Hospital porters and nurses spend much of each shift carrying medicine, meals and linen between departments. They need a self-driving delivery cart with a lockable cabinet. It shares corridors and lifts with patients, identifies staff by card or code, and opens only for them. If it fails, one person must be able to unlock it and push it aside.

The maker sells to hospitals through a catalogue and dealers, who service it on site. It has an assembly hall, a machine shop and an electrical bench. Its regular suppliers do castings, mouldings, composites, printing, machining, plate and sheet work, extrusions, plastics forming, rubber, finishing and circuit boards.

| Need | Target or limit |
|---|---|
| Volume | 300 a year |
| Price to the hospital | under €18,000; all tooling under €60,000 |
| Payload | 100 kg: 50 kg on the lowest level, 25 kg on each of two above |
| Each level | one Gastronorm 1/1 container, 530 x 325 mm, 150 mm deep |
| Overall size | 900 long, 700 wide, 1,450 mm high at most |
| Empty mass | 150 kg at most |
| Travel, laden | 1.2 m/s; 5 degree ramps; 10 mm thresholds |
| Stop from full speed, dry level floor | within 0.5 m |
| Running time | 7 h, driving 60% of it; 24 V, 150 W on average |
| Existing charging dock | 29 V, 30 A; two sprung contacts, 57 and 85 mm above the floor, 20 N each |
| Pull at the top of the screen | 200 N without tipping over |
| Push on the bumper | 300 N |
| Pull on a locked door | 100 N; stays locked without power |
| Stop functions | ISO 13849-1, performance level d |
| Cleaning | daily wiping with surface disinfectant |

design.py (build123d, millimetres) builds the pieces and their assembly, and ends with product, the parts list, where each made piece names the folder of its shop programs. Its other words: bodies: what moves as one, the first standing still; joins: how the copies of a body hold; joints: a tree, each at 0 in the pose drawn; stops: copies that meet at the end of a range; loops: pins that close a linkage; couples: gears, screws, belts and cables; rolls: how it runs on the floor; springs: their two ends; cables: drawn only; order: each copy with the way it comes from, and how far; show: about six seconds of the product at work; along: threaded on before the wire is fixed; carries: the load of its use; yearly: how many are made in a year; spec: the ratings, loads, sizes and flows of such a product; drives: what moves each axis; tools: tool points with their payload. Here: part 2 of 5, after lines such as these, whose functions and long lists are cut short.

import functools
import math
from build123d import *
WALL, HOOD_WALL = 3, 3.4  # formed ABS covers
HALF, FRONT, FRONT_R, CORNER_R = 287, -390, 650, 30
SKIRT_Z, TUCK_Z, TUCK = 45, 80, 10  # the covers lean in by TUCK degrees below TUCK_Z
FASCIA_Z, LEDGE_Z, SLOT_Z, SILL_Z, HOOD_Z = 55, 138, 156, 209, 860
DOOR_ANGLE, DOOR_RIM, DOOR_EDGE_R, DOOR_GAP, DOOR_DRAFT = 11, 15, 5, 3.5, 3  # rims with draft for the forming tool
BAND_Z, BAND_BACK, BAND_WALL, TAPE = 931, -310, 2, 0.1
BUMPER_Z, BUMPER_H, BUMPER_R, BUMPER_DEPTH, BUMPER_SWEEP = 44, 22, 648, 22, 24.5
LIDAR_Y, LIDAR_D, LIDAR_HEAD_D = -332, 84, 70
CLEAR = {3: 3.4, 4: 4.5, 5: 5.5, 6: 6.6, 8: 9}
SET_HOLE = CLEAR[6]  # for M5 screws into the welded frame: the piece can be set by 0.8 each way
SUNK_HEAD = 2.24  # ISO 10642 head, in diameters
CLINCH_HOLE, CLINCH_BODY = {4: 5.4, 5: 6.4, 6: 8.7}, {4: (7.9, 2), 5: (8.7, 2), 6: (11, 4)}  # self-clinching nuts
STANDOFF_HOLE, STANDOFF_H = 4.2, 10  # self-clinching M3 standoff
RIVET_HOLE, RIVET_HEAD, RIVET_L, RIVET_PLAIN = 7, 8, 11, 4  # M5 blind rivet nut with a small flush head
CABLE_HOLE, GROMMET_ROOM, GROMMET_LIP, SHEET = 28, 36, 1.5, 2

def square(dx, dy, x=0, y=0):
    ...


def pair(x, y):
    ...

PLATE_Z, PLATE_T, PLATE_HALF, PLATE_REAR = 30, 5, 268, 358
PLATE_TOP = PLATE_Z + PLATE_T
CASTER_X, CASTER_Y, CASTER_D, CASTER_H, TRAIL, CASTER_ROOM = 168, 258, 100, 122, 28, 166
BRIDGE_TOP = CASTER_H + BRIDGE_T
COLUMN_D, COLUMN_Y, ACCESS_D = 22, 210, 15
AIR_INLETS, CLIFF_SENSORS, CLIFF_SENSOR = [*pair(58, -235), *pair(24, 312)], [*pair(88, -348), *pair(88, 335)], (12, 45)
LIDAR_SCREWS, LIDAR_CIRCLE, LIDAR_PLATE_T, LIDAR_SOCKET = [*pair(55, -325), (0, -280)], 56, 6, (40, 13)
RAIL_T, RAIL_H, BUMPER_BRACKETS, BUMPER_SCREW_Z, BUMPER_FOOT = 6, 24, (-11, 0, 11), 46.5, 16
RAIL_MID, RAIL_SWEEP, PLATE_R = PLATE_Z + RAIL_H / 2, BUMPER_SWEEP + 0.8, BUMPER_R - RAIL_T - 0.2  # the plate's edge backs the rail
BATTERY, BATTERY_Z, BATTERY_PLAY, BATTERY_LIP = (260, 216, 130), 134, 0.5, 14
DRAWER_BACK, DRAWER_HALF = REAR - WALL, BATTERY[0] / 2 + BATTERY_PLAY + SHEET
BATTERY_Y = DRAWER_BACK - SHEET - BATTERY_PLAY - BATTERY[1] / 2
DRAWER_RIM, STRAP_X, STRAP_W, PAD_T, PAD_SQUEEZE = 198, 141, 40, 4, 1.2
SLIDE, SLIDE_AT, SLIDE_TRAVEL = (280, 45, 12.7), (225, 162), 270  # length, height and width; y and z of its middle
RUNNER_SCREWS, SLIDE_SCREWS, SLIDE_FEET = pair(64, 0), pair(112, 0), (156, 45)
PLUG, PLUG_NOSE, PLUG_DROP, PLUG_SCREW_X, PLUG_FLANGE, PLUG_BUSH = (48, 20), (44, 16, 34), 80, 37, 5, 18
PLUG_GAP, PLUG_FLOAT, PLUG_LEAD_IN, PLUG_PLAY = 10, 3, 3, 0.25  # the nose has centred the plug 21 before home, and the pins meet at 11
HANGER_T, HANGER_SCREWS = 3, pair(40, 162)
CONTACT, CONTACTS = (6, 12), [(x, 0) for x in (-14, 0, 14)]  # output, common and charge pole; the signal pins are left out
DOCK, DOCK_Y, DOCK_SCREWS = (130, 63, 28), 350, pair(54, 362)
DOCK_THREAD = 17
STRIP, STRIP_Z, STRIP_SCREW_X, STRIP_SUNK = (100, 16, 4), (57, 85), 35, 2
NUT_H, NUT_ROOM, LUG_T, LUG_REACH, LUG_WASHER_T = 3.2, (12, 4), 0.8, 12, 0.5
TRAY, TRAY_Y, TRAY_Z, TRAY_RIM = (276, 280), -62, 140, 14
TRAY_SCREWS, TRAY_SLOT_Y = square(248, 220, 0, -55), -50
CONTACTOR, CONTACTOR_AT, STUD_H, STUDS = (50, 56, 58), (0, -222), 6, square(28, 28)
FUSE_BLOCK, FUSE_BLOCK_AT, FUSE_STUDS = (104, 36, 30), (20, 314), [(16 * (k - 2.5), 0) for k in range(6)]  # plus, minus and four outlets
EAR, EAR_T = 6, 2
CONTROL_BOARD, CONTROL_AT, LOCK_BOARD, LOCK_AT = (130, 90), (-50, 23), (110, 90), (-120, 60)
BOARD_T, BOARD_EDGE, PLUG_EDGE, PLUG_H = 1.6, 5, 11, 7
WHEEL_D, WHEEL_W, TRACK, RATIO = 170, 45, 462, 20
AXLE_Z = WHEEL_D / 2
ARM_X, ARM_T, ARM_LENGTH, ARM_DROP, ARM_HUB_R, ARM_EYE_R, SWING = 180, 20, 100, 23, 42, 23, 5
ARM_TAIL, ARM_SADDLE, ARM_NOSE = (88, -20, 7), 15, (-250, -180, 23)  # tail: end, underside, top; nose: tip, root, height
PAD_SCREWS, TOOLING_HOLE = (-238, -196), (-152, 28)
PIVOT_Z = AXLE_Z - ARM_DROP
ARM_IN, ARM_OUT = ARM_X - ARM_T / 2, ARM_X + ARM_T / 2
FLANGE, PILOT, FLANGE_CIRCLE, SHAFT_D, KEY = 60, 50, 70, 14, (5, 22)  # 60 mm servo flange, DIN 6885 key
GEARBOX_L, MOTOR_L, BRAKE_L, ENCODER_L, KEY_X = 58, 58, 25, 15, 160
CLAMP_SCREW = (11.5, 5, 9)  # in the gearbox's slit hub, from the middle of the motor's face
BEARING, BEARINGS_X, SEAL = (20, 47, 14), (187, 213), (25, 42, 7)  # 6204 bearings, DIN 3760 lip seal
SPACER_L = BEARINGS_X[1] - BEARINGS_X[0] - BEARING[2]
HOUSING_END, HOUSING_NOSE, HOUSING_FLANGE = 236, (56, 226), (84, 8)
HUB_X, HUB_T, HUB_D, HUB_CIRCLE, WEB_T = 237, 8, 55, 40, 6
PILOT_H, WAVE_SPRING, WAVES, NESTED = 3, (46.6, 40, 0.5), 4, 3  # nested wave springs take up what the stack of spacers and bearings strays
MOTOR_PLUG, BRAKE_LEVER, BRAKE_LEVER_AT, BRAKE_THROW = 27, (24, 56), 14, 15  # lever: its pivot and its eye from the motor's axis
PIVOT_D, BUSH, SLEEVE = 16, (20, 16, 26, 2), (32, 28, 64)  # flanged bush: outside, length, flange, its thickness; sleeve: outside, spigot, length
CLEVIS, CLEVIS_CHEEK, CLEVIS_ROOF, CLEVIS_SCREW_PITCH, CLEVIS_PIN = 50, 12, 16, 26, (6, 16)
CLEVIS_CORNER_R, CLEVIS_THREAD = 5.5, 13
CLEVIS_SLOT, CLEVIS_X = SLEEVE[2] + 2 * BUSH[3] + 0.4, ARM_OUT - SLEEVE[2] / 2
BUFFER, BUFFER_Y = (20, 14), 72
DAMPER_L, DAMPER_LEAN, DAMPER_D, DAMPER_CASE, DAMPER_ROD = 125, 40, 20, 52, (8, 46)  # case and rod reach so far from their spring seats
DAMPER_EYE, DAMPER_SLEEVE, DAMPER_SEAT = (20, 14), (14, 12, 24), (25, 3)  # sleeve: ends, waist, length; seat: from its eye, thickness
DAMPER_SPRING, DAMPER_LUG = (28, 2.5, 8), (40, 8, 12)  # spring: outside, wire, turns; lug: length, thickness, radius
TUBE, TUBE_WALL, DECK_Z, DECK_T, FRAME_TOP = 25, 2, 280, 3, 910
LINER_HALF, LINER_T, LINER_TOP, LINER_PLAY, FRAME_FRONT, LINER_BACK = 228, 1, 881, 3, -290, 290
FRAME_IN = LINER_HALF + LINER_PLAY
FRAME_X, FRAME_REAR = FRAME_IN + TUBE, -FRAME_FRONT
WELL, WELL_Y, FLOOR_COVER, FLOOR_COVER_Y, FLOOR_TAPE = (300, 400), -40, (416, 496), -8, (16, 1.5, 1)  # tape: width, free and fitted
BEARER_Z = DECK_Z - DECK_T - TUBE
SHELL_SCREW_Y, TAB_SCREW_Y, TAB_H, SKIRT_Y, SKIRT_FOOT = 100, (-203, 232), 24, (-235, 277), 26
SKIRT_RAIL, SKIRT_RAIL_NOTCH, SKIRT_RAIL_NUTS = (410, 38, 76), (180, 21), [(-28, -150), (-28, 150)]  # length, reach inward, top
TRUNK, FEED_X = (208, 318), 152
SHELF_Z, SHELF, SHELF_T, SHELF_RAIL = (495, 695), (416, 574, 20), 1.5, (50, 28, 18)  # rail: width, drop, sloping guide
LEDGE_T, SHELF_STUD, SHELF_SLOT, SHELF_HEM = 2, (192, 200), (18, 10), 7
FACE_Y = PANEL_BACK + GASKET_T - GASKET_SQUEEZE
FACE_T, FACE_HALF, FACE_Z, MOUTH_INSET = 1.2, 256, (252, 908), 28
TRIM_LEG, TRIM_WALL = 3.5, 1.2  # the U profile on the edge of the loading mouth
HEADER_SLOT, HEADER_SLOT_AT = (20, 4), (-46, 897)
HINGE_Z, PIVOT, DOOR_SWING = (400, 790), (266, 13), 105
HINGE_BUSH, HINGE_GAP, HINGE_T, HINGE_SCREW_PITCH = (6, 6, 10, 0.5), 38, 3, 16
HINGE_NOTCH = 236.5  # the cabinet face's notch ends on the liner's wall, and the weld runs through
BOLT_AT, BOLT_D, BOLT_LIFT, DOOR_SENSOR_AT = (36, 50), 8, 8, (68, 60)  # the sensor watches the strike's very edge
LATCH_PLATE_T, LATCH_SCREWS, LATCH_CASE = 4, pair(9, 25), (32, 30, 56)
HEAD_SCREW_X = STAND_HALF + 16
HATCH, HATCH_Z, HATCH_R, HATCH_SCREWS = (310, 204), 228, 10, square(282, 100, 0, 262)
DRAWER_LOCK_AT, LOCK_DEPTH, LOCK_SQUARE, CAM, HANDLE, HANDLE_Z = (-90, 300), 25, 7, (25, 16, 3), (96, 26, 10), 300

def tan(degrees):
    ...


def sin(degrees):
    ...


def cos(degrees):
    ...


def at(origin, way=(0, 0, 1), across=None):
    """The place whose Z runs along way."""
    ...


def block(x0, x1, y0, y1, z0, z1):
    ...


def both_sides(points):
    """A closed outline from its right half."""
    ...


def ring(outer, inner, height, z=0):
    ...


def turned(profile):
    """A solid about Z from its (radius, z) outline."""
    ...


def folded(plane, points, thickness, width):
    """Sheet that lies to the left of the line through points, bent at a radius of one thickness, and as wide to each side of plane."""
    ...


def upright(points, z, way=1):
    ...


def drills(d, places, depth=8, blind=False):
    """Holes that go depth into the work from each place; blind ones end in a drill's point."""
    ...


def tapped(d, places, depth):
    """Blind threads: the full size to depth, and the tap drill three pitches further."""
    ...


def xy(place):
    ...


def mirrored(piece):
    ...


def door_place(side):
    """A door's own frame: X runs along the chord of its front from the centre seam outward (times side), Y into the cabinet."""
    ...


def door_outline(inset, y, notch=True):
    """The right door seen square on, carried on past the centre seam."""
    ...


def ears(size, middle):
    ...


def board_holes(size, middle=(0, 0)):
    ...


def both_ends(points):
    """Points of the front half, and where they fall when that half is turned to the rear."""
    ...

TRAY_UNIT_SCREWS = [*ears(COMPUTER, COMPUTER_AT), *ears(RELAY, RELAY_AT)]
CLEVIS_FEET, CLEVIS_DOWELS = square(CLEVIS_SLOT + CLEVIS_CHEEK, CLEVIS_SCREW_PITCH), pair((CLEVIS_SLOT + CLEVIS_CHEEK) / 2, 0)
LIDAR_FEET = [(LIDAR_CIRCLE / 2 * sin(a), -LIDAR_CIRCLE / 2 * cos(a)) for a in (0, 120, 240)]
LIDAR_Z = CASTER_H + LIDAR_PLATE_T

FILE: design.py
def make_lidar_plate():
    with BuildPart() as plate:
        with BuildSketch() as outline:
            Polygon(*both_sides([(30, -40), (66, -6), (66, 20), (14, 63)]), align=None)
            fillet(outline.vertices(), 6)
            with Locations(*[(x, y - LIDAR_Y) for x, y in LIDAR_SCREWS]):
                Circle(CLEAR[6] / 2, mode=Mode.SUBTRACT)
        extrude(amount=LIDAR_PLATE_T)
        with Locations(*upright(LIDAR_FEET, 0, -1)):
            CounterSinkHole(CLEAR[4] / 2, SUNK_HEAD * 4 / 2, counter_sink_angle=90)
    return plate.part


def lidar_socket(side, reach):
    angle, height = side * LIDAR_SOCKET[0], LIDAR_SOCKET[1]
    return at((reach * sin(angle), reach * cos(angle), height), (sin(angle), cos(angle), 0))


def make_lidar():
    r, head, neck, top = LIDAR_D / 2, LIDAR_HEAD_D / 2, SLOT_Z + 7 - LIDAR_Z, SILL_Z - 7 - LIDAR_Z
    with BuildPart() as lidar:
        add(turned([
            (0, 0), (r, 0), (r, neck - 1), (r - 1, neck), (head + 2, neck + 2), (head + 2, neck + 4), (head + 1, neck + 4),
            (head + 1, top - 8), (head + 2, top - 8), (head + 2, top - 1), (head + 1, top), (0, top),
        ]))
        add(ring(LIDAR_HEAD_D + 3, 0, top - neck - 12, neck + 4), mode=Mode.SUBTRACT)
        add(ring(LIDAR_HEAD_D - 8, 0, top - neck - 12, neck + 4))
        add([lidar_socket(side, 0) * ring(14, 0, 14, r - 3) for side in (1, -1)])  # M12 sockets
        add(drills(4, upright(LIDAR_FEET, 0, -1)), mode=Mode.SUBTRACT)
    return lidar.part


def make_lidar_window():
    return ring(LIDAR_HEAD_D, LIDAR_HEAD_D - 8, SILL_Z - SLOT_Z - 26, SLOT_Z + 11 - LIDAR_Z)


def make_cliff_sensor():
    """It looks down through the base plate, and its nut locks it."""
    r, top = CLIFF_SENSOR[0] / 2, CLIFF_SENSOR[1] - PLATE_T
    return turned([(0, -PLATE_T), (r, -PLATE_T), (r, 0), (r + 3, 0), (r + 3, 4), (r, 4), (r, top), (0, top)])


def about_front(profile, sweep):
    """A (radius, z) section swept about the axis of the front, centred on -Y."""
    with BuildPart() as part:
        revolve(Rot(0, 0, -90 - sweep) * (Plane.XZ * profile), Axis.Z, 2 * sweep)
    return part.part


def make_bumper_rail():
    with BuildSketch() as section:
        with Locations((BUMPER_R - RAIL_T / 2, 0)):
            Rectangle(RAIL_T, RAIL_H)
    with BuildPart() as rail:
        add(about_front(section.face(), RAIL_SWEEP))
        add(drills(4, [Rot(0, 0, a) * at((0, -BUMPER_R, BUMPER_SCREW_Z - RAIL_MID), (0, -1, 0)) for a in BUMPER_BRACKETS]), mode=Mode.SUBTRACT)
    return rail.part


def make_bumper():
    with BuildSketch() as section:
        with Locations((BUMPER_R + BUMPER_DEPTH / 2, 0)):
            Rectangle(BUMPER_DEPTH, BUMPER_H)
            fillet(section.vertices().sort_by(Axis.X)[-2:], 8)
            Circle(6, mode=Mode.SUBTRACT)  # the switching chamber
    return about_front(section.face(), BUMPER_SWEEP)


def make_bumper_cap():
    """Its X runs on along the bumper from the end of the switch edge; the lead leaves by the lug."""
    with BuildPart() as cap:
        with BuildSketch(Plane.YZ) as section:
            with Locations((-BUMPER_DEPTH / 2 - 1, 0)):
                Rectangle(BUMPER_DEPTH + 2, BUMPER_H + 4)
            fillet(section.vertices().sort_by(Axis.X)[:2], 10)
        extrude(amount=32)
        fillet(cap.faces().sort_by(Axis.X)[-1].edges().sort_by(Axis.Y)[:-1], 7)
        with Locations((10, -7, 0)):
            Cylinder(6, BUMPER_H + 18)
        split(bisect_by=Plane.XY.offset(-BUMPER_H / 2 - 2))
    return cap.part


def make_left_bumper_cap():
    return mirrored(make_bumper_cap())


def make_bumper_bracket():
    with BuildPart() as bracket:
        add(folded(Plane.YZ, [(0.1, RAIL_MID + RAIL_H / 2 - PLATE_TOP), (0.1, 0), (BUMPER_FOOT + 9, 0)], SHEET, 22))
        add(drills(CLEAR[5], upright([(0, BUMPER_FOOT)], SHEET), 4), mode=Mode.SUBTRACT)
        add(drills(CLEAR[4], [at((0, 0, BUMPER_SCREW_Z - PLATE_TOP), (0, -1, 0))], 4), mode=Mode.SUBTRACT)
    return bracket.part


def make_skirt_bracket():
    with BuildPart() as bracket:
        add(folded(Plane.XZ, [(-SKIRT_FOOT - 9, 0), (0, 0), (0, 24)], SHEET, 36))
        add(drills(CLEAR[6], upright([(-SKIRT_FOOT, 0)], SHEET), 4), mode=Mode.SUBTRACT)
    return bracket.part


def make_skirt_rail():
    """Bonded inside a side shell's lower edge and screwed to the base plate; its foot is cut back past the wheel."""
    length, reach, top = SKIRT_RAIL
    inside = lambda z: ((z - TUCK_Z) * tan(TUCK) - (WALL + TAPE) / cos(TUCK), z)
    with BuildPart() as rail:
        add(folded(Plane.XZ, [(-reach, PLATE_TOP), inside(PLATE_TOP), inside(top)], SHEET, length))
        with BuildSketch(Plane.XY.offset(PLATE_TOP)):
            with Locations((-SKIRT_RAIL_NOTCH[1], 0)):
                RectangleRounded(reach, SKIRT_RAIL_NOTCH[0], 6, align=(Align.MAX, Align.CENTER))
            with Locations(*SKIRT_RAIL_NUTS):
                Circle(CLINCH_HOLE[5] / 2)
        extrude(amount=SHEET, mode=Mode.SUBTRACT)
    return rail.part


def make_battery():
    width, height, length = PLUG_NOSE
    pocket = length - PLUG_GAP + 1
    with BuildPart() as pack:
        Box(*BATTERY, align=(Align.CENTER, Align.CENTER, Align.MIN))
        fillet(pack.edges(), 5)
        with Locations((0, -BATTERY[1] / 2, BATTERY[2] - PLUG_DROP)):
            Box(width + 2 * PLUG_PLAY, 2 * pocket, height + 2 * PLUG_PLAY, mode=Mode.SUBTRACT)  # keyed power and CAN socket
        add(drills(
            CONTACT[0],
            [at((x, -BATTERY[1] / 2, BATTERY[2] - PLUG_DROP), (0, -1, 0)) for x, _ in CONTACTS],
            pocket + CONTACT[1] + 1,
        ), mode=Mode.SUBTRACT)
        with Locations(*upright(pair(BATTERY[0] / 2, 0), BATTERY[2] - 28)):
            Box(36, 110, 24, mode=Mode.SUBTRACT)  # grips
    return pack.part


# The drawer runs the pack onto a plug that floats on two rubber bushes. PLUG_AT lies on the hanger's front face.
PLUG_AT = (0, BATTERY_Y - BATTERY[1] / 2 - PLUG_GAP, BATTERY_Z + BATTERY[2] - PLUG_DROP)
PLUG_PLACE = at(PLUG_AT, (0, 1, 0), (1, 0, 0))


def make_battery_plug():
    with BuildPart() as plug:
        with BuildSketch():
            RectangleRounded(2 * PLUG_SCREW_X + PLUG_BUSH + 8, PLUG_BUSH + 8, 3)
            with Locations(*pair(PLUG_SCREW_X, 0)):
                Circle(PLUG_BUSH / 2, mode=Mode.SUBTRACT)
        extrude(amount=-PLUG_FLANGE)
        with BuildSketch():
            RectangleRounded(*PLUG, 2)
        extrude(amount=PLUG_GAP - 1)
        with BuildSketch():
            Rectangle(*PLUG_NOSE[:2])
        extrude(amount=PLUG_NOSE[2])
        chamfer(plug.edges().group_by(Axis.Z)[-1], PLUG_LEAD_IN)
    return plug.part


def make_plug_contact():
    r, length = CONTACT[0] / 2, CONTACT[1]
    return turned([(0, 0), (r, 0), (r, length - 1), (r - 1, length), (0, length)])


def make_plug_bush():
    r, bore = PLUG_BUSH / 2, CLEAR[4] / 2
    return turned([(bore, 0), (r, 0), (r, PLUG_FLANGE), (r + 2, PLUG_FLANGE), (r + 2, PLUG_FLANGE + 2), (bore, PLUG_FLANGE + 2)])


def make_plug_hanger():
    _, y, z = PLUG_AT
    with BuildPart() as hanger:
        add(folded(Plane.YZ, [(HANGER_SCREWS[0][1] + 10, CASTER_H), (y + HANGER_T, CASTER_H), (y + HANGER_T, z + PLUG[1] + PLUG_FLOAT)], HANGER_T, 110))
        with BuildSketch(Plane.XZ.offset(-y)):
            with Locations((0, z)):
                RectangleRounded(PLUG[0] + 2 * PLUG_FLOAT, PLUG[1] + 2 * PLUG_FLOAT, 2)
            with Locations(*pair(PLUG_SCREW_X, z)):
                Circle(2)
        extrude(amount=-HANGER_T, mode=Mode.SUBTRACT)
        add(drills(CLEAR[5], upright(HANGER_SCREWS, CASTER_H), 4), mode=Mode.SUBTRACT)
    return hanger.part


def on_slide(side):
    """The middle of a slide on the drawer's wall: X runs to the rear, Z away from the drawer."""
    return at((side * DRAWER_HALF, *SLIDE_AT), (side, 0, 0), (0, 1, 0))


STRAP_SCREWS, HANDLE_SCREWS = pair(STRAP_X, BATTERY_Y), pair(HANDLE[0] / 2, HANDLE_Z)
RUNNER_SEATS = [on_slide(s) * place for s in (1, -1) for place in upright(RUNNER_SCREWS, -SHEET, -1)]  # the heads lie flush beside the pack


def make_battery_tray():
    """A drawer: two rims take the strap, and the tall rear wall carries hatch, lock and handle."""
    low, half, rim, toe = BATTERY_Z - SHEET, DRAWER_HALF, DRAWER_RIM - SHEET, STRAP_X + 8
    front, top = 2 * BATTERY_Y - DRAWER_BACK, HATCH_SCREWS[-1][1] + 10
    with BuildPart() as tray:
        add(folded(Plane.XZ.offset(-BATTERY_Y), [(-toe, rim), (-half, rim), (-half, low), (half, low), (half, rim), (toe, rim)], SHEET, BATTERY[1] - 6))
        add(folded(Plane.YZ, [(front, low + BATTERY_LIP), (front, low), (DRAWER_BACK, low), (DRAWER_BACK, top)], SHEET, BATTERY[0] - 6))
        with BuildSketch(Plane.XZ.offset(-DRAWER_BACK)):
            with Locations((0, top)):
                RectangleRounded(2 * HATCH_SCREWS[0][0] + 18, top - HATCH_SCREWS[0][1] + 9, 4, align=(Align.CENTER, Align.MAX))
        extrude(amount=SHEET)
        add([
            *drills(CLINCH_HOLE[5], upright(STRAP_SCREWS, DRAWER_RIM), 3),
            *drills(CLINCH_HOLE[4], [on_rear(x, z, WALL) for x, z in HATCH_SCREWS], 3),
            *drills(CLEAR[4], [on_rear(x, z, WALL) for x, z in HANDLE_SCREWS], 3),
            on_rear(*DRAWER_LOCK_AT, WALL) * barrel_hole(),
        ], mode=Mode.SUBTRACT)
        with Locations(*RUNNER_SEATS):
            CounterSinkHole(CLEAR[3] / 2, SUNK_HEAD * 3 / 2, SHEET, counter_sink_angle=90)
    return tray.part


STRAP_Z = BATTERY_Z + BATTERY[2] + PAD_T - PAD_SQUEEZE


def make_battery_strap():
    half, top, toe = DRAWER_HALF - SHEET, STRAP_Z - DRAWER_RIM, STRAP_X + 8
    with BuildPart() as strap:
        add(folded(Plane.XZ, [(-toe, 0), (-half, 0), (-half, top), (half, top), (half, 0), (toe, 0)], SHEET, STRAP_W))
        add(drills(CLEAR[5], upright(pair(STRAP_X, 0), SHEET), 4), mode=Mode.SUBTRACT)
    return strap.part


def make_battery_pad():
    with BuildPart() as pad:
        Box(BATTERY[0] - 60, STRAP_W, PAD_T, align=(Align.CENTER, Align.CENTER, Align.MAX))
    return pad.part


RUNNER_WEB = 4


def runner_bar(play):
    """The slide's inner member with its two ball tracks; the middle member and the balls are left out"""
    with BuildPart() as bar:
        with BuildSketch(Plane.YZ):
            Polygon(*both_sides([(12 + play, 0), (12 + play, 3 - play), (16 + play, 3 - play), (16 + play, 7 + play)]), align=None)
        extrude(amount=SLIDE[0] / 2, both=True)
    return bar.part


def make_slide_runner():
    with BuildPart() as runner:
        add(runner_bar(0))
        add(block(-SLIDE[0], SLIDE[0], -8, 8, RUNNER_WEB, SLIDE[2]), mode=Mode.SUBTRACT)
        add(drills(3, upright(RUNNER_SCREWS, RUNNER_WEB)), mode=Mode.SUBTRACT)
    return runner.part


def make_slide_rail():
    length, height, width = SLIDE
    with BuildPart() as rail:
        add(block(-length / 2, length / 2, -height / 2, height / 2, 1, width))
        add(runner_bar(0.1), mode=Mode.SUBTRACT)
        add(drills(4, upright(SLIDE_SCREWS, width)), mode=Mode.SUBTRACT)
    return rail.part


def make_slide_bracket():
    """Drawn as the right one, its middle on y = 0."""
    x = DRAWER_HALF + SLIDE[2]
    with BuildPart() as bracket:
        add(folded(Plane.XZ, [(x, SLIDE_AT[1] + 14), (x, BRIDGE_TOP), (SLIDE_FEET[0] + 9, BRIDGE_TOP)], SHEET, 2 * SLIDE_SCREWS[0][0] + 20))
        add(drills(CLEAR[4], [at((x, y, SLIDE_AT[1]), (-1, 0, 0)) for y, _ in SLIDE_SCREWS], 3), mode=Mode.SUBTRACT)
        add(drills(SET_HOLE, upright([(SLIDE_FEET[0], k * SLIDE_FEET[1]) for k in (-1, 1)], BRIDGE_TOP + SHEET), 3), mode=Mode.SUBTRACT)
    return bracket.part


STRIP_SCREWS = [p for z in STRIP_Z for p in pair(STRIP_SCREW_X, z)]


def make_charging_block():
    """Drawn face up: X and Y are the robot's -x and height, Z points out of the rear."""
    with BuildPart() as dock:
        with BuildSketch() as outline:
            with Locations((0, PLATE_TOP + DOCK[1] / 2)):
                Rectangle(*DOCK[:2])
            fillet(outline.vertices().sort_by(Axis.Y)[-2:], 6)
            with Locations(*STRIP_SCREWS):
                Circle(CLEAR[4] / 2, mode=Mode.SUBTRACT)
        extrude(amount=DOCK[2])
        with BuildSketch(Plane.XY.offset(DOCK[2])):
            with Locations(*[(0, z) for z in STRIP_Z]):
                SlotOverall(STRIP[0] + 0.6, STRIP[1] + 0.6)
        extrude(amount=-STRIP_SUNK, mode=Mode.SUBTRACT)
        add(drills(NUT_ROOM[0], upright(STRIP_SCREWS, DOCK[2] - STRIP_SUNK), NUT_ROOM[1]), mode=Mode.SUBTRACT)
        add(tapped(6, [at((x, PLATE_TOP, y - DOCK_Y), (0, -1, 0)) for x, y in DOCK_SCREWS], DOCK_THREAD), mode=Mode.SUBTRACT)
    return dock.part


def make_charging_strip():
    """Its screws are nutted to the strip itself, and the lug lies between two more nuts: no contact is clamped through the plastic."""
    with BuildPart() as strip:
        with BuildSketch():
            SlotOverall(*STRIP[:2])
        extrude(amount=STRIP[2])
        with Locations(*upright(pair(STRIP_SCREW_X, 0), STRIP[2])):
            CounterSinkHole(CLEAR[4] / 2, SUNK_HEAD * 4 / 2, counter_sink_angle=90)
    return strip.part


def make_ring_lug():
    with BuildPart() as lug:
        with BuildSketch():
            with Locations((LUG_REACH / 2, 0)):
                SlotCenterToCenter(LUG_REACH, 8)
            Circle(2.15, mode=Mode.SUBTRACT)
        extrude(amount=LUG_T)
        add(Pos(LUG_REACH, 0, 0) * ring(5.5, 3.5, 9))
    return lug.part


def make_electronics_tray():
    """It lifts out through the cabinet's floor with all that stands on it."""
    half = TRAY[0] / 2
    with BuildPart() as tray:
        add(folded(Plane.XZ.offset(-TRAY_Y), [(-half, TRAY_RIM), (-half, 0), (half, 0), (half, TRAY_RIM)], SHEET, TRAY[1]))
        with BuildSketch():
            with Locations((0, TRAY_SLOT_Y)):
                SlotOverall(TRAY[0] - 60, 30)
        extrude(amount=SHEET, mode=Mode.SUBTRACT)
        add(drills(CLEAR[6], upright(TRAY_SCREWS, SHEET), 4), mode=Mode.SUBTRACT)
        add(drills(CLINCH_HOLE[4], upright(TRAY_UNIT_SCREWS, SHEET), 4), mode=Mode.SUBTRACT)
        add(drills(STANDOFF_HOLE, upright(board_holes(CONTROL_BOARD, CONTROL_AT), SHEET), 4), mode=Mode.SUBTRACT)
    return tray.part


def unit(size, fins=0, sockets=0, sides=(1,)):
    """A bought case on two ears, with cooling fins on top and a row of keyed sockets on the side toward +Y, or on both."""
    length, width, height = size
    with BuildPart() as case:
        with BuildSketch():
            RectangleRounded(length + 4 * EAR, width * 0.6, 3)
            with Locations(*ears(size, (0, 0))):
                Circle(CLEAR[4] / 2, mode=Mode.SUBTRACT)
        extrude(amount=EAR_T)
        with BuildSketch():
            RectangleRounded(length, width, 3)
        extrude(amount=height)
        if fins:
            with Locations((0, 0, height)):
                with GridLocations(length / (fins + 1), 0, fins, 1):
                    Box(length / (fins + 1) * 0.6, width, 12, mode=Mode.SUBTRACT)
        for side in sides:
            with Locations((0, side * width / 2, height / 2 - 3)):
                with GridLocations(length / sockets, 0, sockets, 1):
                    Box(length / sockets - 7, 10, 10, mode=Mode.SUBTRACT)
    return case.part


def make_contactor():
    with BuildPart() as contactor:
        add(unit(CONTACTOR, 0, 1))
        with Locations(*upright(STUDS, CONTACTOR[2])):
            Cylinder(4, STUD_H, align=(Align.CENTER, Align.CENTER, Align.MIN))
    return contactor.part


def make_fuse_block():
    """Its blade fuses face the hatch."""
    with BuildPart() as fuses:
        add(unit(FUSE_BLOCK, sides=()))
        with Locations(*upright(FUSE_STUDS, FUSE_BLOCK[2])):
            Cylinder(4, STUD_H, align=(Align.CENTER, Align.CENTER, Align.MIN))
        with Locations((0, FUSE_BLOCK[1] / 2, FUSE_BLOCK[2] / 2)):
            with GridLocations(18, 0, 4, 1):
                Box(5, 16, 19)
    return fuses.part


def plug_places(size, plugs):
    """Where each socket stands on its board."""
    *rows, pitch = plugs
    return {
        name: ((k - (len(row) - 1) / 2) * pitch, side * (size[1] / 2 - PLUG_EDGE))
        for row, side in zip(rows, (-1, 1))
        for k, name in enumerate(row)
    }


def board(size):
    with BuildPart() as pcb:
        with BuildSketch():
            RectangleRounded(*size, 3)
            with Locations(*board_holes(size)):
                Circle(1.6, mode=Mode.SUBTRACT)
        extrude(amount=BOARD_T)
    return pcb.part


def make_control_board():
    return board(CONTROL_BOARD)


def make_lock_board():
    return board(LOCK_BOARD)


# ================================================================ drive: round pieces are drawn along Z, at their distance from the robot's middle

FLANGE_HOLES = square(FLANGE_CIRCLE * sin(45), FLANGE_CIRCLE * sin(45))
WHEEL_HOLES = [(HUB_CIRCLE / 2 * cos(72 * k), HUB_CIRCLE / 2 * sin(72 * k)) for k in range(5)]
MOTOR_FACE = ARM_IN - GEARBOX_L
MOTOR_TAIL = MOTOR_FACE - MOTOR_L
AXLE_TIP, NUT_X = KEY_X - KEY[1] / 2 - 3, BEARINGS_X[0] - 6
SHOULDER_X = BEARINGS_X[1] + BEARING[2]
WEB_X = HUB_X + HUB_T
AXLE_SEAT, HOUSING_BORE = BEARING[0] + 0.01, BEARING[1] - 0.01  # k5, ground; K7, fine bored

CLAMP_PLACE = at(Vector(CLAMP_SCREW) + (0, 0, MOTOR_FACE), (0, 1, 0))


def on_axle(side):
    return at((0, 0, AXLE_Z), (side, 0, 0), (0, 1, 0))


def on_pivot(side, x):
    return at((side * x, -ARM_LENGTH, PIVOT_Z), (side, 0, 0), (0, 1, 0))


ARM_EYE, NOSE_TOP = (-ARM_LENGTH, -ARM_DROP), BRIDGE_TOP + ARM_NOSE[2]
NOSE_HOLES = [at((y, NOSE_TOP - AXLE_Z, ARM_T / 2), (0, 1, 0)) for y in PAD_SCREWS]
# The damper's two eyes, as (y, z): one between the pad's screws, one on a lug under the bearer.
DAMPER_FOOT = (sum(PAD_SCREWS) / 2, (BRIDGE_TOP + NOSE_TOP) / 2)
DAMPER_HEAD = (DAMPER_FOOT[0] + DAMPER_L * sin(DAMPER_LEAN), DAMPER_FOOT[1] + DAMPER_L * cos(DAMPER_LEAN))
DAMPER_X, DAMPER_WAY = ARM_OUT + DAMPER_SLEEVE[2] / 2, (0, sin(DAMPER_LEAN), cos(DAMPER_LEAN))
DAMPER_SEATS = (sum(DAMPER_SEAT), DAMPER_L - sum(DAMPER_SEAT))
DAMPER_TAP = at((DAMPER_FOOT[0], DAMPER_FOOT[1] - AXLE_Z, ARM_T))


def arm_outline():
    """Origin on the axle, X toward the rear, Y up."""
    (tail, under, over), (tip, root, _), low = ARM_TAIL, ARM_NOSE, -ARM_DROP - ARM_EYE_R
    seat, top = BRIDGE_TOP - AXLE_Z, NOSE_TOP - AXLE_Z
    with BuildSketch() as outline:
        Polygon(
            (-ARM_LENGTH - 14, low), (-ARM_LENGTH + 14, low), (-14, -ARM_HUB_R), (22, -ARM_HUB_R), (46, under), (tail, under),
            (tail, over), (56, over), (26, ARM_HUB_R), (-26, ARM_HUB_R), (-ARM_LENGTH + 28, ARM_SADDLE), (-ARM_LENGTH - 28, ARM_SADDLE),
            (root + 10, top), (tip, top), (tip, seat), (root + 2, seat), (root + 20, 2), align=None,
        )
        fillet([v for v in outline.vertices() if tip + 1 < v.X < tail - 1], 8)
        fillet([v for v in outline.vertices() if not tip + 1 < v.X < tail - 1], 3)
    return outline.face()


def make_swing_arm():
    with BuildPart() as arm:
        extrude(arm_outline(), ARM_T, dir=(0, 0, 1))
        for d, centre in ((PILOT, (0, 0)), (SLEEVE[1], ARM_EYE)):
            add(
                Pos(*centre, 0) * turned([(0, 0), (d / 2 + 0.3, 0), (d / 2, 0.3), (d / 2, ARM_T - 0.3), (d / 2 + 0.3, ARM_T), (0, ARM_T)]),
                mode=Mode.SUBTRACT,
            )
        add(drills(CLEAR[5], upright([*FLANGE_HOLES, TOOLING_HOLE], ARM_T), ARM_T), mode=Mode.SUBTRACT)
        add([*drills(CLEAR[8], NOSE_HOLES, ARM_NOSE[2]), *drills(8, [DAMPER_TAP], ARM_T)], mode=Mode.SUBTRACT)
    return arm.part


def pivot_sleeve_profile():
    """It sets the arm's two bushes wide apart; the spigot is 0.05 over the arm's eye."""
    bore, body, spigot, length = BUSH[0] / 2, SLEEVE[0] / 2, SLEEVE[1] / 2 + 0.025, SLEEVE[2]
    return [
        (bore + 0.3, 0), (body - 0.5, 0), (body, 0.5), (body, length - ARM_T), (spigot, length - ARM_T),
        (spigot, length - 0.5), (spigot - 0.5, length), (bore + 0.3, length), (bore, length - 0.3), (bore, 0.3),
    ]


def make_pivot_sleeve():
    return turned(pivot_sleeve_profile())


CLEVIS_TOP, CLEVIS_W = BRIDGE_TOP - PLATE_TOP, CLEVIS_SLOT + 2 * CLEVIS_CHEEK
SET_SCREW_PLACE, SET_SCREW_L = at((CLEVIS_DOWELS[1][0], -CLEVIS / 2, PIVOT_Z - PLATE_TOP), (0, -1, 0)), 16


def make_clevis():
    """It stands astride the arm, pinned to the base plate, and a front column stands on its roof."""
    with BuildPart() as clevis:
        Box(CLEVIS_W, CLEVIS, CLEVIS_TOP, align=(Align.CENTER, Align.CENTER, Align.MIN))
        with BuildSketch(Plane.XZ):
            RectangleRounded(CLEVIS_SLOT, 2 * (CLEVIS_TOP - CLEVIS_ROOF), CLEVIS_CORNER_R)
        extrude(amount=CLEVIS, both=True, mode=Mode.SUBTRACT)
        add(drills(PIVOT_D, [at((CLEVIS_W / 2, 0, PIVOT_Z - PLATE_TOP), (1, 0, 0))], CLEVIS_W), mode=Mode.SUBTRACT)
        add(drills(5, [SET_SCREW_PLACE], CLEVIS / 2), mode=Mode.SUBTRACT)
        add(drills(CLEAR[8], upright([(ARM_X - CLEVIS_X, 0)], CLEVIS_TOP), CLEVIS_ROOF), mode=Mode.SUBTRACT)
        add(tapped(6, upright(CLEVIS_FEET, 0, -1), CLEVIS_THREAD), mode=Mode.SUBTRACT)
        add(drills(CLEVIS_PIN[0], upright(CLEVIS_DOWELS, 0, -1), CLEVIS_THREAD, blind=True), mode=Mode.SUBTRACT)
    return clevis.part


def pin_profile(d, head, grip, groove, width):
    """A headed pin with a groove for a DIN 6799 clip; its head bears on z = 0."""
    r, end = d / 2 - 0.02, -grip - width - 2
    return [
        (0, end), (r - 0.5, end), (r, end + 0.5), (r, -grip - width), (groove / 2, -grip - width),
        (groove / 2, -grip), (r, -grip), (r, 0), (head / 2, 0), (head / 2, 2), (head / 2 - 0.5, 2.5), (0, 2.5),
    ]


PIVOT_PIN = pin_profile(PIVOT_D, 20, CLEVIS_W + 0.2, 12, 1.35)


def make_pivot_pin():
    return turned(PIVOT_PIN)


def flanged_bush(bore, sizes):
    """Sold 0.04 over the size of its seat."""
    seat, length, flange, thickness = sizes
    outside = seat + 0.04
    return turned([(bore / 2, -length), (outside / 2, -length), (outside / 2, 0), (flange / 2, 0), (flange / 2, thickness), (bore / 2, thickness)])


def housing_profile():
    spigot, bore, seal, (nose, step), (flange, thick) = PILOT / 2 - 0.02, HOUSING_BORE / 2, SEAL[1] / 2, HOUSING_NOSE, HOUSING_FLANGE
    start, seat = ARM_IN + PILOT_H + 1, HOUSING_END - SEAL[2]
    return [
        (bore + 0.3, start), (spigot - 0.3, start), (spigot, start + 0.3), (spigot, ARM_OUT), (flange / 2, ARM_OUT), (
            flange / 2, ARM_OUT + thick,
        ), (nose / 2 + 1, ARM_OUT + thick),
        (nose / 2 + 1, step), (nose / 2, step), (nose / 2, HOUSING_END - 0.5), (nose / 2 - 0.5, HOUSING_END),
        (seal + 0.5, HOUSING_END), (seal, HOUSING_END - 1), (seal, seat), (19, seat), (19, SHOULDER_X), (bore, SHOULDER_X), (bore, start + 0.3),
    ]


def make_bearing_housing():
    with BuildPart() as housing:
        add(turned(housing_profile()))
        add(drills(CLEAR[5], upright(FLANGE_HOLES, ARM_OUT + HOUSING_FLANGE[1]), HOUSING_FLANGE[1]), mode=Mode.SUBTRACT)
    return housing.part


def axle_profile():
    tip, seat, land, hub = SHAFT_D / 2 - 0.01, AXLE_SEAT / 2, SEAL[0] / 2, HUB_D / 2
    return [
        (0, AXLE_TIP), (tip - 0.5, AXLE_TIP), (tip, AXLE_TIP + 0.5), (tip, NUT_X - 2), (seat - 1, NUT_X - 2), (seat, NUT_X - 1),
        (seat, SHOULDER_X), (land - 0.5, SHOULDER_X), (land, SHOULDER_X + 1), (land, HUB_X), (hub - 0.5, HUB_X), (hub, HUB_X + 0.5),
        (hub, WEB_X), (land - 0.03, WEB_X), (land - 0.03, WEB_X + 4.5), (land - 0.5, WEB_X + 5), (0, WEB_X + 5),
    ]


KEY_FLOOR, KEY_SEAT = SHAFT_D / 2 - 3, KEY[0] - 0.03  # DIN 6885 seat, P9


def make_key(width=KEY[0]):
    with BuildPart() as key:
        with BuildSketch(Plane.YZ.offset(KEY_FLOOR)):
            with Locations((0, KEY_X)):
                SlotOverall(KEY[1] - KEY[0] + width, width, rotation=90)
        extrude(amount=KEY[0])
    return key.part


def make_axle():
    with BuildPart() as axle:
        add(turned(axle_profile()))
        add(make_key(KEY_SEAT), mode=Mode.SUBTRACT)
        add(drills(6, upright(WHEEL_HOLES, WEB_X), HUB_T), mode=Mode.SUBTRACT)
    return axle.part


def sleeve_profile(outer, inner, length):
    a, b, c = inner / 2, outer / 2, 0.3
    return [(a + c, 0), (b - c, 0), (b, c), (b, length - c), (b - c, length), (a + c, length), (a, length - c), (a, c)]


OUTER_SPACER = sleeve_profile(BEARING[1] - 0.1, 41, SPACER_L)
INNER_SPACER = sleeve_profile(26, BEARING[0] + 0.1, SPACER_L)
HAIR_GUARD = sleeve_profile(HOUSING_NOSE[0] + 6, HOUSING_NOSE[0] - 0.09, WEB_X - 1 - HOUSING_NOSE[1])


def make_outer_spacer():
    return turned(OUTER_SPACER)


def make_wave_spring():
    """One of a nest, whose crests are drawn 0.2 into the gearbox's pilot and into the spacer."""
    outer, inner, thickness = WAVE_SPRING
    room = BEARINGS_X[0] - SPACER_L - ARM_IN - PILOT_H
    rise = (room - NESTED * thickness) / 2 + 0.2
    with BuildPart() as spring:
        for angle in range(0, 360, 15):
            with BuildSketch(Plane.XZ.rotated((0, 0, angle))):
                with Locations(((outer + inner) / 4, (room - (NESTED - 1) * thickness) / 2 + rise * cos(WAVES * angle))):
                    Rectangle((outer - inner) / 2, thickness)
        loft()
    return spring.part


def make_inner_spacer():
    return turned(INNER_SPACER)


def make_hair_guard():
    return turned(HAIR_GUARD)


def make_lock_nut():
    with BuildPart() as nut:
        add(turned([(10, NUT_X), (16, NUT_X), (16, NUT_X + 4.5), (13, NUT_X + 6), (10, NUT_X + 6)]))
        with Locations((0, 0, NUT_X + 3)):
            with PolarLocations(16, 4):
                Box(4, 4, 6, mode=Mode.SUBTRACT)
    return nut.part


def make_lip_seal():
    a, b, z = SEAL[0] / 2, SEAL[1] / 2 + 0.1, HOUSING_END - SEAL[2]
    return turned([
        (b, z), (b, HOUSING_END), (a + 1, HOUSING_END), (a, z + 2), (a + 2, z + 1),
        (a + 3, HOUSING_END - 2), (b - 2, HOUSING_END - 2), (b - 2, z),
    ])


def make_wheel_rim():
    r, inner, outer = WHEEL_D / 2 - 12, (TRACK - WHEEL_W) / 2, (TRACK + WHEEL_W) / 2
    with BuildPart() as rim:
        add(turned([
            (SEAL[0] / 2, WEB_X), (r - 12, WEB_X), (r - 7, WEB_X - 5), (r - 6, inner), (r, inner),
            (r, outer), (r - 6, outer), (r - 9, WEB_X + WEB_T), (SEAL[0] / 2, WEB_X + WEB_T),
        ]))
        add(drills(CLEAR[6], upright(WHEEL_HOLES, WEB_X + WEB_T)), mode=Mode.SUBTRACT)
        with Locations((0, 0, WEB_X)):
            with PolarLocations(47, 5, 36):
                Cylinder(10, 20, mode=Mode.SUBTRACT)
    return rim.part


def make_wheel_tread():
    with BuildPart() as tread:
        add(ring(WHEEL_D, WHEEL_D - 24, WHEEL_W, (TRACK - WHEEL_W) / 2))
        fillet([e for e in tread.edges().filter_by(GeomType.CIRCLE) if e.radius > AXLE_Z - 1], 5)
    return tread.part


def flange_plate(z, thickness):
    with BuildPart() as plate:
        with BuildSketch(Plane.XY.offset(z)):
            RectangleRounded(FLANGE, FLANGE, 4)
        extrude(amount=thickness)
    return plate.part


def make_gearbox():
    with BuildPart() as case:
        add(ring(FLANGE - 2, 0, GEARBOX_L, MOTOR_FACE))
        add([flange_plate(MOTOR_FACE, 14), flange_plate(ARM_IN - 12, 12)])
        add(ring(PILOT - 0.04, 0, PILOT_H, ARM_IN))
        add(turned([
            (0, MOTOR_FACE), (PILOT / 2, MOTOR_FACE), (PILOT / 2, MOTOR_FACE + 3.5), (21.1, MOTOR_FACE + 3.5),
            (21.1, ARM_IN - 14), (12.55, ARM_IN - 14), (12.55, ARM_IN + 3), (0, ARM_IN + 3),
        ]), mode=Mode.SUBTRACT)
        add(drills(5, upright(FLANGE_HOLES, ARM_IN), 12), mode=Mode.SUBTRACT)
        add(drills(4, upright(FLANGE_HOLES, MOTOR_FACE, -1), 14), mode=Mode.SUBTRACT)
        add(CLAMP_PLACE * ring(8, 0, FLANGE / 2), mode=Mode.SUBTRACT)
    return case.part


def make_gearbox_input():
    z = MOTOR_FACE
    with BuildPart() as hub:
        add(turned([
            (SHAFT_D / 2, z + 4), (19, z + 4), (19, z + 14), (9, z + 14), (9, z + 16), (21, z + 16),
            (21, z + 27), (0, z + 27), (0, z + 25.5), (SHAFT_D / 2, z + 25.5),
        ]))
        add(block(0, 20, -0.5, 0.5, z, z + 16), mode=Mode.SUBTRACT)
        add(CLAMP_PLACE * turned([(0, -25), (2, -25), (2, -5), (CLEAR[4] / 2, -5), (CLEAR[4] / 2, 0), (4, 0), (4, 20), (0, 20)]), mode=Mode.SUBTRACT)
    return hub.part


def make_gearbox_output():
    z = MOTOR_FACE + 27.2
    with BuildPart() as carrier:
        add(turned([
            (0, z), (21, z), (21, ARM_IN - 14.1), (12.5, ARM_IN - 14.1), (12.5, ARM_IN + 3),
            (SHAFT_D / 2, ARM_IN + 3), (SHAFT_D / 2, AXLE_TIP - 2), (0, AXLE_TIP - 2),
        ]))
        add(block(0, SHAFT_D / 2 + 2.3, -KEY[0] / 2, KEY[0] / 2, AXLE_TIP, ARM_IN + 3), mode=Mode.SUBTRACT)
    return carrier.part


def make_motor_stator():
    with BuildPart() as stator:
        add(ring(FLANGE - 2, 0, MOTOR_L, MOTOR_TAIL))
        add([flange_plate(MOTOR_FACE - 8, 8), ring(PILOT - 0.04, 0, 3, MOTOR_FACE)])
        with Locations((FLANGE / 2 + 3, 0, MOTOR_TAIL + 18)):
            Box(12, 18, 20)  # keyed power socket
        add(at((FLANGE / 2, 0, MOTOR_TAIL + 18), (1, 0, 0)) * ring(16, 0, MOTOR_PLUG))  # its plug
        add([ring(SHAFT_D + 0.1, 0, MOTOR_L + 3, MOTOR_TAIL), ring(33, 0, MOTOR_L - 16, MOTOR_TAIL + 8)], mode=Mode.SUBTRACT)
        add(drills(CLEAR[4], upright(FLANGE_HOLES, MOTOR_FACE)), mode=Mode.SUBTRACT)
    return stator.part


def make_motor_rotor():
    with BuildPart() as rotor:
        add(ring(SHAFT_D, 0, MOTOR_L + BRAKE_L + 25, MOTOR_TAIL - BRAKE_L))
        add(ring(32, 0, MOTOR_L - 16.2, MOTOR_TAIL + 8.1))
        add(ring(44, 0, 3, MOTOR_TAIL - 6))  # brake disc
        add(ring(6, 0, 9, MOTOR_TAIL - BRAKE_L - 9))
    return rotor.part


def make_motor_brake():
    pivot, eye = BRAKE_LEVER
    z = MOTOR_TAIL - BRAKE_LEVER_AT
    with BuildPart() as brake:
        add(ring(FLANGE - 4, SHAFT_D + 1, BRAKE_L, MOTOR_TAIL - BRAKE_L))
        add(ring(46, 0, 3.4, MOTOR_TAIL - 6.2), mode=Mode.SUBTRACT)
        add(block(-eye - 6, -pivot, -6, 6, MOTOR_TAIL - 2.5, MOTOR_TAIL))  # the release cable's sheath bears on this lug
        add(drills(5, upright([(-eye, 0)], MOTOR_TAIL)), mode=Mode.SUBTRACT)
        add(block(-FLANGE, 4.2 - pivot, -4.05, 4.05, z - 4.2, z + 4.2), mode=Mode.SUBTRACT)
        add(at((-pivot, 0, z), (0, 1, 0)) * ring(4, 0, 10, -5))
    return brake.part


def make_brake_lever():
    pivot, eye = BRAKE_LEVER
    with BuildPart() as lever:
        with BuildSketch(Plane.XZ):
            with Locations((-pivot, MOTOR_TAIL - BRAKE_LEVER_AT)):
                Rectangle(eye - pivot + 4, 4, align=(Align.MAX, Align.CENTER))
                Circle(4)
                Circle(2.04, mode=Mode.SUBTRACT)
        extrude(amount=4, both=True)
    return lever.part


def make_motor_encoder():
    z = MOTOR_TAIL - BRAKE_L
    with BuildPart() as encoder:
        add(turned([(3.1, z), (23, z), (23, z - ENCODER_L + 2), (21, z - ENCODER_L), (0, z - ENCODER_L), (0, z - 10), (3.1, z - 10)]))
        with Locations((25, 0, z - 7), (-25, 0, z - 7)):
            Box(10, 14, 9)  # keyed signal sockets, for the driver and for the safety relay
    return encoder.part


def make_buffer():
    r, h = BUFFER[0] / 2, BUFFER[1]
    return turned([(0, -6), (3, -6), (3, 0), (r, 0), (r, h), (0, h)])


def damper_end(profile):
    """An eye about X with a spring seat over it; profile carries on from the seat to the axis."""
    (eye, width), seat, r = DAMPER_EYE, DAMPER_SEAT[0], DAMPER_SPRING[0] / 2
    with BuildPart() as end:
        add(turned([(0, 0), (width / 2 - 1, 0), (width / 2 - 1, eye / 2 + 2), (DAMPER_D / 2, eye / 2 + 6), (DAMPER_D / 2, seat), (r, seat), (r, DAMPER_SEATS[0]), *profile]))
        Cylinder(eye / 2, width, rotation=(0, 90, 0))
        Cylinder(DAMPER_SLEEVE[1] / 2 + 0.03, eye, rotation=(0, 90, 0), mode=Mode.SUBTRACT)
    return end.part


def make_damper_case():
    """Its piston and oil are left out"""
    r, bore, seat = DAMPER_D / 2, DAMPER_ROD[0] / 2 + 0.03, DAMPER_SEATS[0]
    return damper_end([(r, seat), (r, seat + DAMPER_CASE), (bore, seat + DAMPER_CASE), (bore, seat), (0, seat)])


def make_damper_rod():
    r, rod, seat = DAMPER_D / 2, DAMPER_ROD[0] / 2, DAMPER_SEATS[0]
    return damper_end([(r, seat), (r, seat + 3), (rod, seat + 3), (rod, seat + DAMPER_ROD[1]), (0, seat + DAMPER_ROD[1])])


def make_damper_spring():
    """Ground at both ends; its closed end turns are drawn at the pitch of the rest"""
    (outside, wire, turns), length = DAMPER_SPRING, DAMPER_SEATS[1] - DAMPER_SEATS[0]
    with BuildPart() as spring:
        with BuildLine():
            coil = Helix(length / turns, length, (outside - wire) / 2)
        with BuildSketch(Plane(coil @ 0, z_dir=coil % 0)):
            Circle(wire / 2)
        sweep(is_frenet=True)
        add(block(-outside, outside, -outside, outside, 0, length), mode=Mode.INTERSECT)
    return spring.part


def make_damper_sleeve():
    """The steel core of an eye's bush, which the screw clamps; the bush's rubber is drawn with the eye"""
    end, waist, length = [v / 2 for v in DAMPER_SLEEVE]
    bore, cheek = 4.1, DAMPER_EYE[1] / 2 + 0.1
    return turned([(bore, -length), (end, -length), (end, -cheek), (waist, -cheek), (waist, cheek), (end, cheek), (end, length), (bore, length)])


def make_damper_lug():
    """Welded under a bearer. Origin on the damper's upper eye, Y up."""
    (length, thickness, r), top = DAMPER_LUG, BEARER_Z - DAMPER_HEAD[1]
    with BuildPart() as lug:
        with BuildSketch() as outline:
            Polygon(*both_sides([(r - 2, -r), (length / 2, top)]), align=None)
            fillet(outline.vertices().sort_by(Axis.Y)[:2], 8)
            Circle(4, mode=Mode.SUBTRACT)
        extrude(amount=-thickness)
    return lug.part


# ================================================================ frame and cabinet

TUBE_R = 3
SIDE_RAIL_Y = (FRAME_FRONT + TUBE, FRAME_REAR - TUBE)
POST_Y = (FRAME_FRONT + TUBE / 2, FRAME_REAR - TUBE / 2)
SHELF_RAIL_HALF = (POST_Y[1] - POST_Y[0]) / 2
POST_X, POST_MID = FRAME_IN + TUBE / 2, (DECK_Z + FRAME_TOP) / 2
BEARER_HOLES = (-ARM_LENGTH, COLUMN_Y)
COLUMNS = [p for y in BEARER_HOLES for p in pair(ARM_X, y)]
GROMMETS = [*pair(*TRUNK), *pair(FEED_X, TRUNK[1])]
COVER_SCREWS = [
    (i * (FLOOR_COVER[0] - FLOOR_TAPE[0]) / 2, FLOOR_COVER_Y + k * (FLOOR_COVER[1] - FLOOR_TAPE[0]) / 2)
    for k in (-1, 0, 1) for i in (-1, 0, 1) if i or k
]


def tube(plane, start, end):
    """Square tube along the plane's normal."""
    with BuildPart() as part:
        with BuildSketch(plane.offset(start)):
            RectangleRounded(TUBE, TUBE, TUBE_R)
            RectangleRounded(TUBE - 2 * TUBE_WALL, TUBE - 2 * TUBE_WALL, TUBE_R - TUBE_WALL, mode=Mode.SUBTRACT)
        extrude(amount=end - start)
    return part.part


# The seats of the rivet nuts, each in its own tube's frame.
HINGE_SEATS = [at((0, -TUBE / 2, z + k * HINGE_SCREW_PITCH / 2 - POST_MID), (0, -1, 0)) for z in HINGE_Z for k in (-1, 1)]
SHELF_SEATS = [at((-TUBE / 2, 0, z - POST_MID), (-1, 0, 0)) for z in SHELF_Z]
SHELL_SEATS = [at((TUBE / 2, k * SHELL_SCREW_Y, 0), (1, 0, 0)) for k in (-1, 1)]
TAB_SEATS = [at((TUBE / 2, y, 0), (1, 0, 0)) for y in TAB_SCREW_Y]
HEAD_SEATS = upright(pair(HEAD_SCREW_X, 0), TUBE / 2)


def make_frame_post():
    with BuildPart() as post:
        add(tube(Plane.XY, DECK_Z - POST_MID, FRAME_TOP - POST_MID))
        with Locations(*HINGE_SEATS, *SHELF_SEATS):
            CounterSinkHole(RIVET_HOLE / 2, RIVET_HEAD / 2, 2 * TUBE_WALL, 90)
    return post.part


def make_side_rail():
    with BuildPart() as rail:
        add(tube(Plane.ZX, *SIDE_RAIL_Y))
        with Locations(*SHELL_SEATS, *TAB_SEATS):
            CounterSinkHole(RIVET_HOLE / 2, RIVET_HEAD / 2, 2 * TUBE_WALL, 90)
    return rail.part


def make_cross_rail():
    with BuildPart() as rail:
        add(tube(Plane.YZ, -FRAME_IN, FRAME_IN))
        with Locations(*HEAD_SEATS):
            CounterSinkHole(RIVET_HOLE / 2, RIVET_HEAD / 2, 2 * TUBE_WALL, 90)
    return rail.part


def make_bearer():
    with BuildPart() as bearer:
        add(tube(Plane.ZX, FRAME_FRONT, FRAME_REAR))
        add(drills(ACCESS_D, upright([(0, y) for y in BEARER_HOLES], TUBE / 2), 4), mode=Mode.SUBTRACT)
        add(drills(CLEAR[8], upright([(0, y) for y in BEARER_HOLES], -TUBE / 2, -1), 4), mode=Mode.SUBTRACT)
    return bearer.part


def face_y(x, depth=FACE_Y + FACE_T):
    """Where a plane that lies depth behind the doors' chords crosses x."""
    return FRONT + depth / cos(DOOR_ANGLE) + abs(x) * tan(DOOR_ANGLE)


def in_door(point, side=1):
    return xy(door_place(side) * Pos(side * point[0], point[1], 0))


def service_openings():
    """In deck and liner floor: the well over the electronics and drives, and a hole over each screw that holds the cabinet on its columns."""
    with BuildSketch() as openings:
        with Locations((0, WELL_Y)):
            RectangleRounded(*WELL, 12)
        with Locations(*COLUMNS):
            Circle(ACCESS_D / 2 + 0.5)
    return openings.sketch


def make_deck():
    with BuildPart() as deck:
        with BuildSketch() as outline:
            Polygon((0, face_y(0) + 5), *both_sides([(FRAME_X, face_y(FRAME_X) + 5), (FRAME_X, TRUNK[1] + 34)]), align=None)
            fillet(outline.vertices().sort_by(Axis.Y)[-2:], 40)
            add(service_openings(), mode=Mode.SUBTRACT)
            with Locations((DRAWER_LOCK_AT[0], DRAWER_BACK - LOCK_DEPTH)):  # the drawer's cam drops in here
                RectangleRounded(40, 20, 2, align=(Align.CENTER, Align.MAX), mode=Mode.SUBTRACT)
            with Locations(*COVER_SCREWS, *ears(FUSE_BLOCK, FUSE_BLOCK_AT)):
                Circle(2, mode=Mode.SUBTRACT)
            with Locations(*GROMMETS):
                Circle(CABLE_HOLE / 2, mode=Mode.SUBTRACT)
        extrude(amount=-DECK_T)
    return deck.part


def grommet(sheet):
    r, bore = CABLE_HOLE / 2, CABLE_HOLE / 2 - 3
    top, bottom = GROMMET_LIP, -sheet - GROMMET_LIP
    return turned([(bore, top), (r + 1, top), (r + 2, 0), (r, 0), (r, -sheet), (r + 2, -sheet), (r + 1, bottom), (bore, bottom)])


@functools.cache
def make_right_liner():
    low = DECK_Z + LINER_T
    with BuildPart() as liner:
        add(folded(
            Plane.XY.offset((low + LINER_TOP) / 2),
            [(LINER_HALF, face_y(LINER_HALF)), (LINER_HALF, LINER_BACK), (0, LINER_BACK)],
            LINER_T, LINER_TOP - low,
        ))
        add(drills(SET_HOLE, [at((LINER_HALF, y, z), (1, 0, 0)) for y in POST_Y for z in SHELF_Z], 3), mode=Mode.SUBTRACT)
    return liner.part


def make_left_liner():
    return mirrored(make_right_liner())


def liner_plan():
    with BuildSketch() as plan:
        Polygon((0, face_y(0) + 0.1), *both_sides([(LINER_HALF, face_y(LINER_HALF) + 0.1), (LINER_HALF, LINER_BACK)]), align=None)
        fillet(plan.vertices().sort_by(Axis.Y)[-2:], 2 * LINER_T)
    return plan.face()


def make_liner_floor():
    with BuildPart() as floor:
        extrude(liner_plan(), LINER_T, dir=(0, 0, 1))
        extrude(service_openings(), LINER_T, dir=(0, 0, 1), mode=Mode.SUBTRACT)
        add(drills(SET_HOLE, upright(COVER_SCREWS, LINER_T)), mode=Mode.SUBTRACT)
    return floor.part


def cover_sheet(thickness, rim=None):
    with BuildPart() as cover:
        with BuildSketch():
            with Locations((0, FLOOR_COVER_Y)):
                RectangleRounded(*FLOOR_COVER, 8)
                if rim:
                    Rectangle(FLOOR_COVER[0] - 2 * rim, FLOOR_COVER[1] - 2 * rim, mode=Mode.SUBTRACT)
            with Locations(*COVER_SCREWS):
                Circle(CLEAR[4] / 2, mode=Mode.SUBTRACT)
        extrude(amount=thickness)
    return cover.part


def make_floor_cover():
    return cover_sheet(SHEET)


def make_floor_tape():
    return cover_sheet(FLOOR_TAPE[1], FLOOR_TAPE[0])


def make_liner_shim():
    """It hangs on a shelf screw between liner and post; its leaves are counted to the gap."""
    with BuildPart() as shim:
        with BuildSketch(Plane.YZ):
            RectangleRounded(18, 20, 2)
            with Locations((0, CLEAR[5] / 2 - 10)):
                SlotOverall(20, CLEAR[5], rotation=90, mode=Mode.SUBTRACT)
        extrude(amount=LINER_PLAY / 2, both=True)
    return shim.part


BOLTS, DOOR_SENSORS = [in_door(BOLT_AT, s) for s in (1, -1)], [in_door(DOOR_SENSOR_AT, s) for s in (1, -1)]
LATCH_HOLES = [(x + u, y + v) for x, y in BOLTS for u, v in LATCH_SCREWS]
LATCH_NOSE = 14


def make_liner_roof():
    with BuildPart() as roof:
        extrude(liner_plan(), LINER_T, dir=(0, 0, 1))
        add([
            *drills(LATCH_NOSE + 1, upright(BOLTS, LINER_T)),
            *drills(CLEAR[8], upright(DOOR_SENSORS, LINER_T)),
            *drills(CLEAR[4], upright(LATCH_HOLES, LINER_T)),
        ], mode=Mode.SUBTRACT)
    return roof.part


def make_latch_plate():
    with BuildPart() as plate:
        with BuildSketch() as outline:
            Polygon(*both_sides([(70, face_y(70) + 3), (70, FRAME_FRONT - 8)]), align=None)
            fillet(outline.vertices(), 4)
        extrude(amount=-LATCH_PLATE_T)
        add([
            *drills(LATCH_NOSE + 0.4, upright(BOLTS, 0)),
            *drills(8, upright(DOOR_SENSORS, 0)),
            *drills(4, upright(LATCH_HOLES, 0)),
        ], mode=Mode.SUBTRACT)
    return plate.part


def make_cabinet_face():
    wing = lambda s: in_door((FACE_HALF, FACE_Y), s)
    low, high = FACE_Z
    with BuildPart() as mouth:
        add(door_place(1) * Solid.extrude(Face(door_outline(MOUTH_INSET, FACE_Y - 5, False)), (0, 10, 0)))
        with BuildSketch(Plane(door_place(1) * Plane.XZ.offset(5 - FACE_Y).location)):
            with Locations(*[(FACE_HALF, z) for z in HINGE_Z]):
                RectangleRounded(2 * (FACE_HALF - HINGE_NOTCH), HINGE_GAP + 20, 2)
        extrude(amount=-10)
        split(bisect_by=Plane.YZ)
        mirror(about=Plane.YZ)
    with BuildPart() as face:
        add(folded(Plane.XY.offset((low + high) / 2), [wing(-1), (0, face_y(0, FACE_Y)), wing(1)], FACE_T, high - low))
        add(mouth.part, mode=Mode.SUBTRACT)
        with BuildSketch(Plane(door_place(-1) * Plane.XZ.offset(5 - FACE_Y).location)):
            with Locations(HEADER_SLOT_AT):
                SlotOverall(*HEADER_SLOT)
        extrude(amount=-10, mode=Mode.SUBTRACT)
    return face.part


def make_mouth_trim():
    """It covers the cut edge of the loading mouth, and is bonded end to end."""
    band = lambda inset, y, depth: door_place(1) * Solid.extrude(Face(door_outline(inset, y, False)), (0, depth, 0))
    outer, y, depth = MOUTH_INSET - TRIM_LEG, FACE_Y - TRIM_WALL, FACE_T + 2 * TRIM_WALL
    with BuildPart() as groove:
        add(band(outer - 1, FACE_Y - 0.02, FACE_T + 0.04))
        add(band(MOUTH_INSET + 0.02, y, depth), mode=Mode.SUBTRACT)
    with BuildPart() as trim:
        add(band(outer, y, depth))
        add([band(MOUTH_INSET + TRIM_WALL, y - 1, depth + 2), groove.part], mode=Mode.SUBTRACT)
        split(bisect_by=Plane.YZ)
        mirror(about=Plane.YZ)
    return trim.part


LEDGE_STUD = Pos(SHELF_STUD[0] - LINER_HALF + LINER_T, SHELF_STUD[1], -SHELF_RAIL[1])


def make_shelf_rail():
    """Its slope guides the shelf to the middle, and the liner's back stops it over the studs."""
    width, drop, guide = SHELF_RAIL
    with BuildPart() as rail:
        add(folded(Plane.XZ, [(-width, -drop), (-guide, -drop), (0, guide - drop), (0, 10)], LEDGE_T, 2 * SHELF_RAIL_HALF + 18))
        fillet([*rail.edges().group_by(Axis.X)[0].filter_by(Axis.Z), *rail.edges().group_by(Axis.Z)[-1].filter_by(Axis.X)], 5)
        add(drills(SET_HOLE, [at((0, k * SHELF_RAIL_HALF, 0), (1, 0, 0)) for k in (-1, 1)], 4), mode=Mode.SUBTRACT)
        add(drills(4, [LEDGE_STUD * Pos(0, 0, LEDGE_T)], 4), mode=Mode.SUBTRACT)
    return rail.part


def hem(plane, half, length):
    """The top of a shelf's rim, half from its middle, turned over inward."""
    r, top = SHELF_T, SHELF[2] - 2 * SHELF_T
    with BuildPart() as edge:
        with BuildSketch(plane):
            with Locations((half - SHELF_T - r, top)):
                Circle(r + SHELF_T)
                Circle(r, mode=Mode.SUBTRACT)
                Rectangle(6 * SHELF_T, 4 * SHELF_T, align=(Align.CENTER, Align.MAX), mode=Mode.SUBTRACT)
            with Locations((half - SHELF_T - 2 * r, top)):
                Rectangle(SHELF_T, SHELF_HEM - r - SHELF_T, align=(Align.MAX, Align.MAX))
        extrude(amount=length / 2, both=True)
    return edge.part


def make_shelf():
    """Its rims are hemmed, and at each corner the end rim laps the side rim."""
    width, depth, rim = SHELF
    relief, top, lap = 8 * SHELF_T + 2, rim - 2 * SHELF_T, SHELF_T + 0.2  # the relief lets the punch pass the hems
    with BuildPart() as shelf:
        for plane, half, length, wall, hemmed in (
            (Plane.XZ, width / 2, depth - relief, depth - 2 * lap, depth - 2 * lap),
            (Plane.YZ, depth / 2, width - relief, width, width - 8 * SHELF_T - 0.4),
        ):
            add(folded(plane, [(-half, top), (-half, 0), (half, 0), (half, top)], SHELF_T, length))
            with BuildSketch(plane):
                with Locations(*pair(half - SHELF_T / 2, top)):
                    Rectangle(SHELF_T, top - 2 * SHELF_T - 1, align=(Align.CENTER, Align.MAX))
            extrude(amount=wall / 2, both=True)
            add([Rot(0, 0, turn) * hem(plane, half, hemmed) for turn in (0, 180)])
        with BuildSketch():
            with Locations(*both_ends([SHELF_STUD])):  # a stud on each rail keeps it from sliding
                SlotOverall(*SHELF_SLOT)
        extrude(amount=SHELF_T, mode=Mode.SUBTRACT)
    return shelf.part
